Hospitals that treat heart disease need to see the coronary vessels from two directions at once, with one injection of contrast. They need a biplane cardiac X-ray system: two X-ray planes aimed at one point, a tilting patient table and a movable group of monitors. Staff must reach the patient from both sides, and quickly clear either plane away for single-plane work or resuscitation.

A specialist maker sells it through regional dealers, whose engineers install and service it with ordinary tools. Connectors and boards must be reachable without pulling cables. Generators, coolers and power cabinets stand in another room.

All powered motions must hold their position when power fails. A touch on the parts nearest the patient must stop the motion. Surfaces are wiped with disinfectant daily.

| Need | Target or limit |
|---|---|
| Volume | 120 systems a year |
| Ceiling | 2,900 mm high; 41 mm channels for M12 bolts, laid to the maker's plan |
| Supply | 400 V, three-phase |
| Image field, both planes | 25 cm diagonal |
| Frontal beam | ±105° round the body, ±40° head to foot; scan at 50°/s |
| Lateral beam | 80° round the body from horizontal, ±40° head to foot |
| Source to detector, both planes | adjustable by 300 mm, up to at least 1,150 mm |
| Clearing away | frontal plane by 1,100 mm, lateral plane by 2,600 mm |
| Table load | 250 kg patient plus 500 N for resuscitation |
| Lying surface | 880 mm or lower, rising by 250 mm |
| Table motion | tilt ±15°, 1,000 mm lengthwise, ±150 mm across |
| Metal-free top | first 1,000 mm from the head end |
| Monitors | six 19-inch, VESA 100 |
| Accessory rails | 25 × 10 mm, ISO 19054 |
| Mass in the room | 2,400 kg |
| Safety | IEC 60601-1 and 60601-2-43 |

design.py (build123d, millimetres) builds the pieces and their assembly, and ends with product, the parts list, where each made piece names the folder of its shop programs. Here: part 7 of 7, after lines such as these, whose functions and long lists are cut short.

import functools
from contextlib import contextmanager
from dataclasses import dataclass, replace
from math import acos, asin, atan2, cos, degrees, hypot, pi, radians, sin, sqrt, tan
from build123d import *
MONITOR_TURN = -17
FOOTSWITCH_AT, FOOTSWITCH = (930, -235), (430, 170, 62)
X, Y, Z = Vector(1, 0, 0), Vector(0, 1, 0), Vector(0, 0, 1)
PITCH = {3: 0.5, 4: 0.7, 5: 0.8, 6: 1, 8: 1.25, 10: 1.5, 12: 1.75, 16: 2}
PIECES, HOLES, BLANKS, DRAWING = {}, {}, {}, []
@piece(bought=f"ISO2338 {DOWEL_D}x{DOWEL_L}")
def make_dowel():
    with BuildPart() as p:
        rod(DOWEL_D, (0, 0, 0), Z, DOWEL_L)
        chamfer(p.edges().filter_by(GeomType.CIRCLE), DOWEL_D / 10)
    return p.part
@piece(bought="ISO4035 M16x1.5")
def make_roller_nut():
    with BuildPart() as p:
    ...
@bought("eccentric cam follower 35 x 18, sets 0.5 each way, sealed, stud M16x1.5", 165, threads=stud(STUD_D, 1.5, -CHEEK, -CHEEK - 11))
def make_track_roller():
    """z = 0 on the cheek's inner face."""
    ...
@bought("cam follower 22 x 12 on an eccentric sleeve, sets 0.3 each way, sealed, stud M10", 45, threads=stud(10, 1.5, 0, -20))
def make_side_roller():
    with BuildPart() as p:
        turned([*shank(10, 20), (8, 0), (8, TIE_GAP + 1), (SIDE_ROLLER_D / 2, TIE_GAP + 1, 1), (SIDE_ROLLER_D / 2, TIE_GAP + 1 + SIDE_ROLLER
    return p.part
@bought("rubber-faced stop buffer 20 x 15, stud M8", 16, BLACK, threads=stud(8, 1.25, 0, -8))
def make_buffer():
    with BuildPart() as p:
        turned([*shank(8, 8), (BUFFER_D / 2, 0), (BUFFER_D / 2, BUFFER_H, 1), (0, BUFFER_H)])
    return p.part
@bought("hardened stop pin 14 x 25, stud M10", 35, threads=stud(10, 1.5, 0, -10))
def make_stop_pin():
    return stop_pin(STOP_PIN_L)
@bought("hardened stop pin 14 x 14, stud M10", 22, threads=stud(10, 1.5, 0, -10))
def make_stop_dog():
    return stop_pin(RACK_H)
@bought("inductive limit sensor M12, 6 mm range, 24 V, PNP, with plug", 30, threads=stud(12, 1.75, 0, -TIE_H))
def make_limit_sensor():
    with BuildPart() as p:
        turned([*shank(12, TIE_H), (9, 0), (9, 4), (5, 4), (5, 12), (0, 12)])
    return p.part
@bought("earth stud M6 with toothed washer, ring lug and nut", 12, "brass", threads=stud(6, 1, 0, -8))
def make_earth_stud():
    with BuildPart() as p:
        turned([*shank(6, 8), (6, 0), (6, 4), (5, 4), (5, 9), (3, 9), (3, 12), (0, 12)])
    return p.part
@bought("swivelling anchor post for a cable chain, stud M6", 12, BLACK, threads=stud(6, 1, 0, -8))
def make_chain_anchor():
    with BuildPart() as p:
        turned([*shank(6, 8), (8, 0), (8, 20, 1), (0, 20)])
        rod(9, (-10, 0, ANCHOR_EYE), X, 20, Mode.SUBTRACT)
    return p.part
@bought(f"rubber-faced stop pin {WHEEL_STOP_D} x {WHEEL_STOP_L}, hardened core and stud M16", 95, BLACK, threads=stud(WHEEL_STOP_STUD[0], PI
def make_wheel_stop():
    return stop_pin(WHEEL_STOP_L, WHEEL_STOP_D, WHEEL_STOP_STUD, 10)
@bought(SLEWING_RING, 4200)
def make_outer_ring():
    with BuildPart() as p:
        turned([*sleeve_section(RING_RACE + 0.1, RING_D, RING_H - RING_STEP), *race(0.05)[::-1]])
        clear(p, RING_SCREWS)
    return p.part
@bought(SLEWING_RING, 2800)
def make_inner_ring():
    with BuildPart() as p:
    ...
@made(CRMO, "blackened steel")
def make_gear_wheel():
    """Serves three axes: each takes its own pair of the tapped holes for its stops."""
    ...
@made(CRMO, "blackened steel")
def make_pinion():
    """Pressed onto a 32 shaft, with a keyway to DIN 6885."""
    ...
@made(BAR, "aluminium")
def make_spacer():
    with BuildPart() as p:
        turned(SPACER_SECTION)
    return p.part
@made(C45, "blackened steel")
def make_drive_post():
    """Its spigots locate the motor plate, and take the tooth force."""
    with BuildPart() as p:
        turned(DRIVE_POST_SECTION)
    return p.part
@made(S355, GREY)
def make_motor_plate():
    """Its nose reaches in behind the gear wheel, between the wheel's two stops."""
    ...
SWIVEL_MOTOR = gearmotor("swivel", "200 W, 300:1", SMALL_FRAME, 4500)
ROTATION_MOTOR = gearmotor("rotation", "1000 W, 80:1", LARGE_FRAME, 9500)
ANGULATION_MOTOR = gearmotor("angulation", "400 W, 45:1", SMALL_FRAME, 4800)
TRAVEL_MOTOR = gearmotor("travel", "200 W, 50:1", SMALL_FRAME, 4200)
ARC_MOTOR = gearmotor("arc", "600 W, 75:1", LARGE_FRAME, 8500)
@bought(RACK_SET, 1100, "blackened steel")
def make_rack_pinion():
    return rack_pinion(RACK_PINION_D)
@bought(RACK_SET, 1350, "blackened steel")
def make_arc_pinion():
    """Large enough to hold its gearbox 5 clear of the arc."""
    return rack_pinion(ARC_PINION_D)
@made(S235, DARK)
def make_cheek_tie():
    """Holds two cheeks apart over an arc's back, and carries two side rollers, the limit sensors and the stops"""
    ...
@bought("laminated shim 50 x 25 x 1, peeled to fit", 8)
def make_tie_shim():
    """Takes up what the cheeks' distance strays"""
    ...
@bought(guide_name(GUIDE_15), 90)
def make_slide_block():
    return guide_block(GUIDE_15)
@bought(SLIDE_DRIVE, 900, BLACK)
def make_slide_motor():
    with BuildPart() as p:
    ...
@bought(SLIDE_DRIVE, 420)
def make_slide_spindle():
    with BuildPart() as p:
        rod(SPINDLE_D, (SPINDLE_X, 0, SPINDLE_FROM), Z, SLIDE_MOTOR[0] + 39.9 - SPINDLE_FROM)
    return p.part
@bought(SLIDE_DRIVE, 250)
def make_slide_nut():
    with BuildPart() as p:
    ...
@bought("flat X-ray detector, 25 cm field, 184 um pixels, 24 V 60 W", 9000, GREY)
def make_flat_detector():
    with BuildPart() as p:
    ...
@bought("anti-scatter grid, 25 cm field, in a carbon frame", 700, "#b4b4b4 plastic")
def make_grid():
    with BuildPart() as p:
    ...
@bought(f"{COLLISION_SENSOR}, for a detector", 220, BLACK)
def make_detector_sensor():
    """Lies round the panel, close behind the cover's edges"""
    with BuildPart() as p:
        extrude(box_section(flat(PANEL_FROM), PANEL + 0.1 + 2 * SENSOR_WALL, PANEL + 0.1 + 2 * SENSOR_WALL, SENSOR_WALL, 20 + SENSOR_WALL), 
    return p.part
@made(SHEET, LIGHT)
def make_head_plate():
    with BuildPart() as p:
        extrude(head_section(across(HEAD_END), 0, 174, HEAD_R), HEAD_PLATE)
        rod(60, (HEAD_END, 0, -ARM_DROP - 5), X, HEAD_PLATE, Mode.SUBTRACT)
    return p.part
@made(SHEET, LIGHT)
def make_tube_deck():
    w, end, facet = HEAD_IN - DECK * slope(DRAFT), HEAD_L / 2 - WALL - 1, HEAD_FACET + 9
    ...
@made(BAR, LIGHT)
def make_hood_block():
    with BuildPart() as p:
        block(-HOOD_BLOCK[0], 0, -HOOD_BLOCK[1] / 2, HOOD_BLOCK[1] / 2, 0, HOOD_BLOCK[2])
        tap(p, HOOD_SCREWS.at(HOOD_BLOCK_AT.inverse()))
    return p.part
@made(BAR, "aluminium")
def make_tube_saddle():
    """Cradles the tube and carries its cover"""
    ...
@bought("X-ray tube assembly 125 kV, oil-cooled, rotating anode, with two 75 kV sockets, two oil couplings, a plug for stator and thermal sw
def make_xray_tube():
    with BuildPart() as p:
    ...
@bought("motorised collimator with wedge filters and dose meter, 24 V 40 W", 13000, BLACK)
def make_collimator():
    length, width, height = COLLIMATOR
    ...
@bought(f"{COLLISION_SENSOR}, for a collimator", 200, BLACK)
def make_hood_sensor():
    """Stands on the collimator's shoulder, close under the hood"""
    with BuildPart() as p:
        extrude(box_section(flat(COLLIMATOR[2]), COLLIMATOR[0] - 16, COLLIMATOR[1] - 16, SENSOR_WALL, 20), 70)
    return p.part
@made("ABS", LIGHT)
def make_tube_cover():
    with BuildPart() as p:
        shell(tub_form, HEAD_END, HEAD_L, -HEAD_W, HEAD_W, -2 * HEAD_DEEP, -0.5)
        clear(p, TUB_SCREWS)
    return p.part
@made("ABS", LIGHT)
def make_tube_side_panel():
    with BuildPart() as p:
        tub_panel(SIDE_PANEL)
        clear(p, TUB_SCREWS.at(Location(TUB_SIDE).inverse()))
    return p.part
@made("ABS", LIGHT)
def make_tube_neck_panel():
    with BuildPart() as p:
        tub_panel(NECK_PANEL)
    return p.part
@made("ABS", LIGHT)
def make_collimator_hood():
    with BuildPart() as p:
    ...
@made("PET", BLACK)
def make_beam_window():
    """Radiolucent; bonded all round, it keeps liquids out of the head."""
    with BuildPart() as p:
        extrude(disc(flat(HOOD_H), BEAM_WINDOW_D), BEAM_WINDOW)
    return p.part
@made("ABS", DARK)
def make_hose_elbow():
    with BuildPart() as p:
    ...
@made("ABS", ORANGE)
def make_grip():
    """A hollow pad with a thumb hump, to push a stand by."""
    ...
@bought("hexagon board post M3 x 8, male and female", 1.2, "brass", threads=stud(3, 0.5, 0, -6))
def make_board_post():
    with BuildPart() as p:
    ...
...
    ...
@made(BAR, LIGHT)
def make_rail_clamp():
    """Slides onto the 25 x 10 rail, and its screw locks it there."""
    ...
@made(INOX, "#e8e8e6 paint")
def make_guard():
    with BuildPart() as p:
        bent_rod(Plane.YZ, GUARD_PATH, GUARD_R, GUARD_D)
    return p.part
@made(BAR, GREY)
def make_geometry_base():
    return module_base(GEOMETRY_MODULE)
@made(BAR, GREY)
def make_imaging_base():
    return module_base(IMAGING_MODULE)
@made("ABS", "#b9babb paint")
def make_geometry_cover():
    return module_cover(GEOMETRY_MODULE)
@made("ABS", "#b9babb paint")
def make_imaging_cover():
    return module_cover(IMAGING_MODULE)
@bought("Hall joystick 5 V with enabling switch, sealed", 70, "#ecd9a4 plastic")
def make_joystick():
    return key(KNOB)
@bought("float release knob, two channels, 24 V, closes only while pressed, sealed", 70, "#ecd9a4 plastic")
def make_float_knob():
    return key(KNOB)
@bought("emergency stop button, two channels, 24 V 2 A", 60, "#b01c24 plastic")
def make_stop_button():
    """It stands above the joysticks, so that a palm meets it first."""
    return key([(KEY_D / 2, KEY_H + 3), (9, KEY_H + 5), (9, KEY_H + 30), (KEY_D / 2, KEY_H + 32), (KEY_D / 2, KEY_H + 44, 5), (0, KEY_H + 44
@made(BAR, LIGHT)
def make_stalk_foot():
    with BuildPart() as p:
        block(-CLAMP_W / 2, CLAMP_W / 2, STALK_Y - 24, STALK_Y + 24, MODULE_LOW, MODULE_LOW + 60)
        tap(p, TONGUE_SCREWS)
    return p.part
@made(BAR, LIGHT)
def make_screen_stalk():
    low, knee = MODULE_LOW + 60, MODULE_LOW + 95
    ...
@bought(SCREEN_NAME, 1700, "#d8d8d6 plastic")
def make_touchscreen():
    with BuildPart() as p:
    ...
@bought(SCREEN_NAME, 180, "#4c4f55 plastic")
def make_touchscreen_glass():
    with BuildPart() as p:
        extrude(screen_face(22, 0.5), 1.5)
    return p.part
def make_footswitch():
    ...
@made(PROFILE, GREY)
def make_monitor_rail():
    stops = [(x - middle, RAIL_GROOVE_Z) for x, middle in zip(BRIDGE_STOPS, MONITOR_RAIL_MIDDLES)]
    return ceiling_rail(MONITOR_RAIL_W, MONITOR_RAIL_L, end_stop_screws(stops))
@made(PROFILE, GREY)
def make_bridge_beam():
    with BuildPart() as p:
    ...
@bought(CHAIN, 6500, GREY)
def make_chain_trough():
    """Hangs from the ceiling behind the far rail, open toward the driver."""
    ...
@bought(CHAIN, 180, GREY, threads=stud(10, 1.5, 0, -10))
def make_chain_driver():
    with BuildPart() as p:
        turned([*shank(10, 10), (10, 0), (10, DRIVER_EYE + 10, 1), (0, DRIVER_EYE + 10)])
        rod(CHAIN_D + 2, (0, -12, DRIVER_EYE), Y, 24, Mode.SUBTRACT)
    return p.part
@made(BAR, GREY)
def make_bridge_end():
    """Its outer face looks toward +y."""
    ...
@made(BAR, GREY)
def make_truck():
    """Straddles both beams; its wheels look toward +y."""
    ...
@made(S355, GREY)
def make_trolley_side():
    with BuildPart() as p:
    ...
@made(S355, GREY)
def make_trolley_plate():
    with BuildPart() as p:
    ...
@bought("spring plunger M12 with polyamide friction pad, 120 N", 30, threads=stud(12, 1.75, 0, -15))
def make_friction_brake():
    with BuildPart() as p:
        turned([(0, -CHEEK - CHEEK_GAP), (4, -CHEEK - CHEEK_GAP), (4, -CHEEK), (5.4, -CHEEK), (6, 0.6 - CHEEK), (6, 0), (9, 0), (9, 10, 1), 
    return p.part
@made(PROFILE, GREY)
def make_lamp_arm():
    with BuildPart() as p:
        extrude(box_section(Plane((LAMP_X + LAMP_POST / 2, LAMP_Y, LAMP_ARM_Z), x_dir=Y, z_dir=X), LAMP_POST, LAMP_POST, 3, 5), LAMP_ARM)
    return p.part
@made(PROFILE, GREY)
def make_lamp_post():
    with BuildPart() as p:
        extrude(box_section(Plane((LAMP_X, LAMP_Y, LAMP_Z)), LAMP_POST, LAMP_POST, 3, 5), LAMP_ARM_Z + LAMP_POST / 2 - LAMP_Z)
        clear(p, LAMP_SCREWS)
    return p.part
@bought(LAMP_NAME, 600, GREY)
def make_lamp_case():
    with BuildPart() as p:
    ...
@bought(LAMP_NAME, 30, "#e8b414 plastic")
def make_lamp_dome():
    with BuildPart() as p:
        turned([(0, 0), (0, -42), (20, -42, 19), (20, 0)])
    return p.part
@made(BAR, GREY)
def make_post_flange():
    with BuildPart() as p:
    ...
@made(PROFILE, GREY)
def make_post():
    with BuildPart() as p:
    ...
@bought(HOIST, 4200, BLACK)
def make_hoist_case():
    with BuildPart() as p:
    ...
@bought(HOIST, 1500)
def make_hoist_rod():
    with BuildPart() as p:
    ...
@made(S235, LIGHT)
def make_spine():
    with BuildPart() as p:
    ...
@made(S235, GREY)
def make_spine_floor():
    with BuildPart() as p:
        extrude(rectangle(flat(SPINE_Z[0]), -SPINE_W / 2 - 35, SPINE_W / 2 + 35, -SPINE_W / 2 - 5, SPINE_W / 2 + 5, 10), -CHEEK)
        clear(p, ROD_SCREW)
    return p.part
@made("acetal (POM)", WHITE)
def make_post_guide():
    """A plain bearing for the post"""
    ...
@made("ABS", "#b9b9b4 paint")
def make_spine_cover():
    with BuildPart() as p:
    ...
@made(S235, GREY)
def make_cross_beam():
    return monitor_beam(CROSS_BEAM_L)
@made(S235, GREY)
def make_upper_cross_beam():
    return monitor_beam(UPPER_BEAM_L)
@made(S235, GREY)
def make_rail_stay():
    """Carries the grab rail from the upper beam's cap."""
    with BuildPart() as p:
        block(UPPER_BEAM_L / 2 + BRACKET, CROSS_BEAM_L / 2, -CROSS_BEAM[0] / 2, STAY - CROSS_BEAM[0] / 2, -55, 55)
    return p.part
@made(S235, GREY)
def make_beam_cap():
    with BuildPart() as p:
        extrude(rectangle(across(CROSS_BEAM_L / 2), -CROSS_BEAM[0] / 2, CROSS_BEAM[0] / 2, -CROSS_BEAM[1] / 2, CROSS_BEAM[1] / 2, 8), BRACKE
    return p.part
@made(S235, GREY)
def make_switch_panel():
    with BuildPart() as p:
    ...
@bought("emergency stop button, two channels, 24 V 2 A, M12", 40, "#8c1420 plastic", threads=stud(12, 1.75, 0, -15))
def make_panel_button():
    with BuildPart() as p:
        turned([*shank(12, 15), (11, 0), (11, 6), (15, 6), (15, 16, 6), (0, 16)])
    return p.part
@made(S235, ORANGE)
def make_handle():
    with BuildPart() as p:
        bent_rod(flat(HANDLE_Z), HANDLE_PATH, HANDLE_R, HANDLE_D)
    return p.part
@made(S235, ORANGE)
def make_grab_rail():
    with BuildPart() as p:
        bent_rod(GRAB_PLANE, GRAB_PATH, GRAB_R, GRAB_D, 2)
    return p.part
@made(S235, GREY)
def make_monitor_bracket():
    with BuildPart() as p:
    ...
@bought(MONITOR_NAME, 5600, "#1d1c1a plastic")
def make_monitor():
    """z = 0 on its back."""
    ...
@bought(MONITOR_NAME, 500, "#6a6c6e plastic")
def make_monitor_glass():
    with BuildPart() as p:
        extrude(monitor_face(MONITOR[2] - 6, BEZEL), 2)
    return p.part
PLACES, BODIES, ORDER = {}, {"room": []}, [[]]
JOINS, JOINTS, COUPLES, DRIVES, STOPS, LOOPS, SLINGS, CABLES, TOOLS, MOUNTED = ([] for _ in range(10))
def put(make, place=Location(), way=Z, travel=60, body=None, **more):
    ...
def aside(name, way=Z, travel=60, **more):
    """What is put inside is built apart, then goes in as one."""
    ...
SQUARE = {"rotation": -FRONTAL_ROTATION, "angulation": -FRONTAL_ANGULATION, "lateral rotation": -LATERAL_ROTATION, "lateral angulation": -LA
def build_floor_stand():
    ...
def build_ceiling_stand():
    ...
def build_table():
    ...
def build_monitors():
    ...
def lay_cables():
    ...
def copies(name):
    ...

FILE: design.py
def piece_facts(name):
    facts = dict(PIECES[name].facts)
    if "bought" not in facts:
        facts["folder"] = name.lower().replace(" ", "_")
    elif tapped := [{"male": False, "d": h["tap"], "pitch": PITCH[h["tap"]], "from": list(h["at"]), "to": list(h["at"] + h["along"] * h["tap_depth"])} for h in HOLES.get(name, ()) if "tap" in h]:
        facts["threads"] = facts.get("threads", []) + tapped
    return facts


if __name__ == "__main__":
    build_floor_stand()
    build_ceiling_stand()
    build_monitors()
    with aside("table", X, 1500):
        build_table()
    put(make_footswitch, Pos(*FOOTSWITCH_AT, 0))
    lay_cables()
    assembly = Compound(children=[
        *copies("Stand floor plate"),  # Stand floor plate
        *copies("Column foot"),  # Column foot
        *copies("Column side"),  # Column side
        *copies("Column head"),  # Column head
        *copies("Column back"),  # Column back
        *copies("Far rear wing"),  # Far rear wing
        *copies("Far front wing"),  # Far front wing
        *copies("Near rear wing"),  # Near rear wing
        *copies("Near front wing"),  # Near front wing
        *copies("Column yoke"),  # Column yoke
        *copies("Outer ring"),  # Outer ring
        *copies("Inner ring"),  # Inner ring
        *copies("Gear wheel"),  # Gear wheel
        *copies("Wheel stop"),  # Wheel stop
        *copies("Drive post"),  # Drive post
        *copies("Motor plate"),  # Motor plate
        *copies("Swivel gearmotor"),  # Swivel gearmotor
        *copies("Swivel motor shaft"),  # Swivel motor shaft
        *copies("Pinion"),  # Pinion
        *copies("Base skirt"),  # Base skirt
        *copies("Board post"),  # Board post
        *copies("Interface board"),  # Interface board
        *copies("Connector"),  # Connector
        *copies("Earth stud"),  # Earth stud
        *copies("Cable cleat"),  # Cable cleat
        *copies("Loom cleat"),  # Loom cleat
        *copies("Hatch post"),  # Hatch post
        *copies("Rotation hub"),  # Rotation hub
        *copies("Rotation gearmotor"),  # Rotation gearmotor
        *copies("Rotation motor shaft"),  # Rotation motor shaft
        *copies("Column front cover"),  # Column front cover
        *copies("Column rear cover"),  # Column rear cover
        *copies("Hose elbow"),  # Hose elbow
        *copies("Column hatch"),  # Column hatch
        *copies("Hub trim"),  # Hub trim
        *copies("Dowel"),  # Dowel
        *copies("Hub block"),  # Hub block
        *copies("Sleeve cheek"),  # Sleeve cheek
        *copies("Track roller"),  # Track roller
        *copies("Roller nut"),  # Roller nut
        *copies("Cheek tie"),  # Cheek tie
        *copies("Side roller"),  # Side roller
        *copies("Tie shim"),  # Tie shim
        *copies("Stop dog"),  # Stop dog
        *copies("Limit sensor"),  # Limit sensor
        *copies("Angulation gearmotor"),  # Angulation gearmotor
        *copies("Angulation motor shaft"),  # Angulation motor shaft
        *copies("Rack pinion"),  # Rack pinion
        *copies("Upper sleeve back"),  # Upper sleeve back
        *copies("Lower sleeve back"),  # Lower sleeve back
        *copies("Elbow post"),  # Elbow post
        *copies("Far sleeve cover"),  # Far sleeve cover
        *copies("Near sleeve cover"),  # Near sleeve cover
        *copies("G arc"),  # G arc
        *copies("Far gusset"),  # Far gusset
        *copies("Near gusset"),  # Near gusset
        *copies("Gusset belly"),  # Gusset belly
        *copies("Balance weight"),  # Balance weight
        *copies("Chain anchor"),  # Chain anchor
        *copies("G outer wire"),  # G outer wire
        *copies("G inner wire"),  # G inner wire
        *copies("G side track"),  # G side track
        *copies("G rack"),  # G rack
        *copies("Arc liner"),  # Arc liner
        *copies("G end plate"),  # G end plate
        *copies("Lower arm"),  # Lower arm
        *copies("Arm flange"),  # Arm flange
        *copies("Head plate"),  # Head plate
        *copies("Tube deck"),  # Tube deck
        *copies("Hood block"),  # Hood block
        *copies("Xray tube"),  # Xray tube
        *copies("Tube saddle"),  # Tube saddle
        *copies("Collimator"),  # Collimator
        *copies("Hood sensor"),  # Hood sensor
        *copies("Tube cover"),  # Tube cover
        *copies("Tube side panel"),  # Tube side panel
        *copies("Tube neck panel"),  # Tube neck panel
        *copies("Collimator hood"),  # Collimator hood
        *copies("Beam window"),  # Beam window
        *copies("Frontal slide base"),  # Frontal slide base
        *copies("Slide block"),  # Slide block
        *copies("Frontal slide rail"),  # Frontal slide rail
        *copies("Buffer"),  # Buffer
        *copies("Frontal carriage"),  # Frontal carriage
        *copies("Slide motor"),  # Slide motor
        *copies("Slide spindle"),  # Slide spindle
        *copies("Slide nut"),  # Slide nut
        *copies("Slide cap"),  # Slide cap
        *copies("Slide shroud"),  # Slide shroud
        *copies("Grip"),  # Grip
        *copies("Frontal back plate"),  # Frontal back plate
        *copies("Spacer"),  # Spacer
        *copies("Flat detector"),  # Flat detector
        *copies("Detector sensor"),  # Detector sensor
        *copies("Grid"),  # Grid
        *copies("Frontal detector cover"),  # Frontal detector cover
        *copies("Frontal slide cover"),  # Frontal slide cover
        *copies("Frontal slide housing"),  # Frontal slide housing
        *copies("Near stand rail"),  # Near stand rail
        *copies("Rail track"),  # Rail track
        *copies("Far stand rail"),  # Far stand rail
        *copies("Travel rack"),  # Travel rack
        *copies("Carriage cheek"),  # Carriage cheek
        *copies("Near carriage beam"),  # Near carriage beam
        *copies("Far carriage beam"),  # Far carriage beam
        *copies("Rail wheel"),  # Rail wheel
        *copies("Arc gearmotor"),  # Arc gearmotor
        *copies("Arc motor shaft"),  # Arc motor shaft
        *copies("Arc pinion"),  # Arc pinion
        *copies("Travel gearmotor"),  # Travel gearmotor
        *copies("Travel motor shaft"),  # Travel motor shaft
        *copies("Outer arc"),  # Outer arc
        *copies("Hub saddle"),  # Hub saddle
        *copies("Arc outer wire"),  # Arc outer wire
        *copies("Arc inner wire"),  # Arc inner wire
        *copies("Arc side track"),  # Arc side track
        *copies("Arc rack"),  # Arc rack
        *copies("Arc cap"),  # Arc cap
        *copies("Festoon track"),  # Festoon track
        *copies("Hose runner"),  # Hose runner
        *copies("Foot carriage cover"),  # Foot carriage cover
        *copies("Head carriage cover"),  # Head carriage cover
        *copies("Distance washer"),  # Distance washer
        *copies("Hose bracket"),  # Hose bracket
        *copies("Hose holder"),  # Hose holder
        *copies("Hose hanger"),  # Hose hanger
        *copies("Hose balancer"),  # Hose balancer
        *copies("Carriage fascia"),  # Carriage fascia
        *copies("Near end strip"),  # Near end strip
        *copies("Far end strip"),  # Far end strip
        *copies("Carriage door"),  # Carriage door
        *copies("Drum plate"),  # Drum plate
        *copies("Drum wall"),  # Drum wall
        *copies("Dish post"),  # Dish post
        *copies("Drum block"),  # Drum block
        *copies("Tube side arc"),  # Tube side arc
        *copies("Tube arm"),  # Tube arm
        *copies("Arm jacket"),  # Arm jacket
        *copies("Detector side arc"),  # Detector side arc
        *copies("Slide foot"),  # Slide foot
        *copies("Drum dish"),  # Drum dish
        *copies("Lateral slide base"),  # Lateral slide base
        *copies("Base rib"),  # Base rib
        *copies("Lateral slide rail"),  # Lateral slide rail
        *copies("Lateral carriage"),  # Lateral carriage
        *copies("Carriage rib"),  # Carriage rib
        *copies("Lateral back plate"),  # Lateral back plate
        *copies("Lateral detector cover"),  # Lateral detector cover
        *copies("Lateral slide cover"),  # Lateral slide cover
        *copies("Housing strip"),  # Housing strip
        *copies("Slide housing"),  # Slide housing
        *copies("Housing end"),  # Housing end
        *copies("Cover post"),  # Cover post
        *copies("Housing tray"),  # Housing tray
        *copies("Monitor rail"),  # Monitor rail
        *copies("Chain trough"),  # Chain trough
        *copies("Bridge beam"),  # Bridge beam
        *copies("Truck"),  # Truck
        *copies("Lamp arm"),  # Lamp arm
        *copies("Lamp post"),  # Lamp post
        *copies("Friction brake"),  # Friction brake
        *copies("Chain driver"),  # Chain driver
        *copies("Lamp case"),  # Lamp case
        *copies("Lamp dome"),  # Lamp dome
        *copies("Trolley plate"),  # Trolley plate
        *copies("Stop pin"),  # Stop pin
        *copies("Trolley side"),  # Trolley side
        *copies("Bridge end"),  # Bridge end
        *copies("Post flange"),  # Post flange
        *copies("Post"),  # Post
        *copies("Hoist case"),  # Hoist case
        *copies("Hoist rod"),  # Hoist rod
        *copies("Spine"),  # Spine
        *copies("Spine floor"),  # Spine floor
        *copies("Cross beam"),  # Cross beam
        *copies("Upper cross beam"),  # Upper cross beam
        *copies("Beam cap"),  # Beam cap
        *copies("Rail stay"),  # Rail stay
        *copies("Switch panel"),  # Switch panel
        *copies("Grab rail"),  # Grab rail
        *copies("Handle"),  # Handle
        *copies("Panel button"),  # Panel button
        *copies("Post guide"),  # Post guide
        *copies("Spine cover"),  # Spine cover
        *copies("Monitor"),  # Monitor
        *copies("Monitor glass"),  # Monitor glass
        *copies("Monitor bracket"),  # Monitor bracket
        *copies("Table floor plate"),  # Table floor plate

        *copies("Mast"),  # Mast
        *copies("Mast rib"),  # Mast rib
        *copies("Guide block"),  # Guide block
        *copies("Lift rail"),  # Lift rail
        *copies("Jack case"),  # Jack case
        *copies("Jack spindle"),  # Jack spindle
        *copies("Jack nut"),  # Jack nut
        *copies("Lift plate"),  # Lift plate
        *copies("Lift shelf"),  # Lift shelf
        *copies("Lift side"),  # Lift side
        *copies("Ram beam"),  # Ram beam
        *copies("Lug"),  # Lug
        *copies("Ram case"),  # Ram case
        *copies("Ram rod"),  # Ram rod
        *copies("Ram pin"),  # Ram pin
        *copies("Plinth"),  # Plinth
        *copies("Plinth frame"),  # Plinth frame
        *copies("Plinth hatch"),  # Plinth hatch
        *copies("Plinth gasket"),  # Plinth gasket
        *copies("Grommet"),  # Grommet
        *copies("Table shell"),  # Table shell
        *copies("Shell frame"),  # Shell frame
        *copies("Shell hatch"),  # Shell hatch
        *copies("Shell gasket"),  # Shell gasket
        *copies("Shell rim"),  # Shell rim
        *copies("Tilt plate"),  # Tilt plate
        *copies("Pivot lug"),  # Pivot lug
        *copies("Pivot bush"),  # Pivot bush
        *copies("Pivot pin"),  # Pivot pin
        *copies("Bellows hoop"),  # Bellows hoop
        *copies("Bellows"),  # Bellows
        *copies("Collar"),  # Collar
        *copies("Cross block"),  # Cross block
        *copies("Cross rail"),  # Cross rail
        *copies("Far frame beam"),  # Far frame beam
        *copies("Near frame beam"),  # Near frame beam
        *copies("Frame tie"),  # Frame tie
        *copies("Long motor"),  # Long motor
        *copies("Long spindle"),  # Long spindle
        *copies("Long nut"),  # Long nut
        *copies("Long bearing"),  # Long bearing
        *copies("Long block"),  # Long block
        *copies("Rail brake"),  # Rail brake
        *copies("Long rail"),  # Long rail
        *copies("Cross plate"),  # Cross plate
        *copies("Cross magnet"),  # Cross magnet
        *copies("Edge grommet"),  # Edge grommet
        *copies("Float cover"),  # Float cover
        *copies("Tabletop"),  # Tabletop
        *copies("Mattress"),  # Mattress
        *copies("Bar post"),  # Bar post
        *copies("Side bar"),  # Side bar
        *copies("Foot bar"),  # Foot bar
        *copies("Geometry base"),  # Geometry base
        *copies("Rail clamp"),  # Rail clamp
        *copies("Float knob"),  # Float knob
        *copies("Joystick"),  # Joystick
        *copies("Stop button"),  # Stop button
        *copies("Geometry cover"),  # Geometry cover
        *copies("Guard"),  # Guard
        *copies("Imaging base"),  # Imaging base
        *copies("Imaging cover"),  # Imaging cover
        *copies("Cable hook"),  # Cable hook
        *copies("Stalk foot"),  # Stalk foot
        *copies("Screen stalk"),  # Screen stalk
        *copies("Touchscreen"),  # Touchscreen
        *copies("Touchscreen glass"),  # Touchscreen glass
        *copies("Footswitch"),  # Footswitch
        *copies("Cap screw M8x30"),  # Cap screw M8x30
        *copies("Cap screw M8x90"),  # Cap screw M8x90
        *copies("Button screw M8x25"),  # Button screw M8x25
        *copies("Cap screw M12x70"),  # Cap screw M12x70
        *copies("Button screw M5x12"),  # Button screw M5x12
        *copies("Cap screw M3x6"),  # Cap screw M3x6
        *copies("Cap screw M5x12"),  # Cap screw M5x12
        *copies("Cap screw M5x50"),  # Cap screw M5x50
        *copies("Cap screw M6x75"),  # Cap screw M6x75
        *copies("Cap screw M5x30"),  # Cap screw M5x30
        *copies("Button screw M6x12"),  # Button screw M6x12
        *copies("Button screw M4x10"),  # Button screw M4x10
        *copies("Cap screw M12x40"),  # Cap screw M12x40
        *copies("Cap screw M10x35"),  # Cap screw M10x35
        *copies("Button screw M5x16"),  # Button screw M5x16
        *copies("Cap screw M5x45"),  # Cap screw M5x45
        *copies("Countersunk screw M10x35"),  # Countersunk screw M10x35
        *copies("Countersunk screw M5x12"),  # Countersunk screw M5x12
        *copies("Cap screw M10x40"),  # Cap screw M10x40
        *copies("Countersunk screw M8x25"),  # Countersunk screw M8x25
        *copies("Countersunk screw M8x35"),  # Countersunk screw M8x35
        *copies("Cap screw M6x20"),  # Cap screw M6x20
        *copies("Cap screw M5x25"),  # Cap screw M5x25
        *copies("Cap screw M4x16"),  # Cap screw M4x16
        *copies("Cap screw M4x20"),  # Cap screw M4x20
        *copies("Cap screw M5x16"),  # Cap screw M5x16
        *copies("Button screw M4x12"),  # Button screw M4x12
        *copies("Countersunk screw M5x25"),  # Countersunk screw M5x25
        *copies("Countersunk screw M6x35"),  # Countersunk screw M6x35
        *copies("Countersunk screw M8x40"),  # Countersunk screw M8x40
        *copies("Countersunk screw M8x75"),  # Countersunk screw M8x75
        *copies("Button screw M8x30"),  # Button screw M8x30
        *copies("Countersunk screw M10x50"),  # Countersunk screw M10x50
        *copies("Countersunk screw M10x70"),  # Countersunk screw M10x70
        *copies("Cap screw M6x25"),  # Cap screw M6x25
        *copies("Button screw M6x16"),  # Button screw M6x16
        *copies("Countersunk screw M10x40"),  # Countersunk screw M10x40
        *copies("Countersunk screw M6x30"),  # Countersunk screw M6x30
        *copies("Button screw M5x35"),  # Button screw M5x35
        *copies("Button screw M5x60"),  # Button screw M5x60
        *copies("Cap screw M8x35"),  # Cap screw M8x35
        *copies("Cap screw M8x40"),  # Cap screw M8x40
        *copies("Countersunk screw M4x14"),  # Countersunk screw M4x14
        *copies("Cap screw M12x25"),  # Cap screw M12x25
        *copies("Countersunk screw M4x12"),  # Countersunk screw M4x12
        *copies("Cap screw M6x12"),  # Cap screw M6x12
        *copies("Cap screw M10x25"),  # Cap screw M10x25
        *copies("Countersunk screw M5x16"),  # Countersunk screw M5x16
        *copies("Countersunk screw M8x80"),  # Countersunk screw M8x80
        *copies("Cap screw M6x30"),  # Cap screw M6x30
        *copies("Countersunk screw M6x40"),  # Countersunk screw M6x40
        *copies("Countersunk screw M6x20"),  # Countersunk screw M6x20
        *copies("Countersunk screw M4x16"),  # Countersunk screw M4x16
        *copies("Cap screw M6x40"),  # Cap screw M6x40
    ])
    product = {
        "name": "Biplane cardiac X-ray angiography system",
        "yearly": 120,
        "pieces": {name: piece_facts(name) for name in PIECES},
        "bodies": BODIES,
        "joins": JOINS,
        "joints": JOINTS,
        "couples": COUPLES,
        "loops": LOOPS,
        "stops": STOPS,
        "drives": DRIVES,
        "tools": TOOLS,
        # Supplies, all from the cabinets, which hold the fuses and the isolation and are left out:
        #   servo amplifiers, 325 V DC link, 8 A peak each: swivel, rotation, angulation, travel, lateral rotation, lateral angulation, both slides, jack, ram and the top's spindle;
        #     each has one hybrid cable with phases, earth, brake pair and encoder, from its machine's connector (column, carriage, table mast) or, for the inner arc, from the one on the ceiling
        #   24 V 8 A to each interface board: fused there at 6.3 A; limit and collision sensors, 5 V for the joysticks, and five brake outputs behind two stop relays in series.
        #     Each output has a switch of its own, which only its axis's amplifier closes, and only while it gives torque; every brake (0.5 A) is applied when its output is dead
        #       column: swivel, rotation, angulation, frontal slide;  carriage: travel, lateral rotation, lateral angulation, lateral slide
        #       table: jack, ram, the spindle's motor, the four rail brakes (2 A), and the float magnet with the spindle's clutch (1 A); 4.5 A in all
        #     The rail brakes open while the spindle's motor holds the top. Magnet and clutch open only while the float knob is pressed and the ram's encoder reads level
        #   24 V 5 A: detectors, collimators, touchscreen; 24 V 6 A: monitor hoist and warning lamp; 230 V 2 A: monitors
        #   generator, 125 kV: two screened cables to each tube, a cable for its stator (400 V 10 A to start) and thermal switch, and oil out and back from its chiller, all unbroken through the hoses
        #   earth: a stud of its own in the column, the carriage, the table mast, the table's frame, the bridge, the monitor frame, and on each tube's deck, which has a lead to the housing
        #   a collision sensor under each detector cover and each hood slows and stops every axis of its stand and the table, and lets them only back away
        #   the stop buttons on the geometry module and the monitor frame have two channels: each opens one relay on every board, and the amplifiers' safe torque off;
        #     the controller reads both relays back, and won't start with one stuck. The footswitch goes to the table's connector
        "cables": CABLES,
        "order": ORDER[0],
        "stands": False,
        "mounted": MOUNTED,
        "slings": SLINGS,
        "tolerances": {"together": [["Hub block", "Rotation hub"], ["Hub block", "Sleeve cheek"]]},
        "carries": [{"on": ["Tabletop-1"], "newtons": 2950}],  # a patient of 250 kg, and 500 N for resuscitation
        "spec": {"grams": 2_100_000, "volts": 400, "mates": [["Monitor bracket-1", "VESA 100"]]},
        "show": [
            {"move": {**SQUARE, "frontal detector": 120, "lateral detector": 140, "monitor swivel": -MONITOR_TURN}, "seconds": 1.3},
            {"move": {"table lift": 110, "table long": -300, "table cross": 50, "monitor lift": -90, "monitor bridge": -200, "frontal detector": -60, "lateral detector": 20}, "seconds": 1.2},
            {"move": {"rotation": 42, "angulation": 40, "lateral rotation": 8, "lateral angulation": 12, "table cross": 0}, "seconds": 1.3},
            {"move": {**SQUARE, "lateral detector": 200, "table long": 200}, "seconds": 1},
            {"move": {"travel": -2400, "table tilt": 8, "monitor trolley": 300}, "seconds": 1.2},
            {"move": {"swivel": 20, "rotation": 70, "table tilt": 0}, "seconds": 1},
        ],
    }
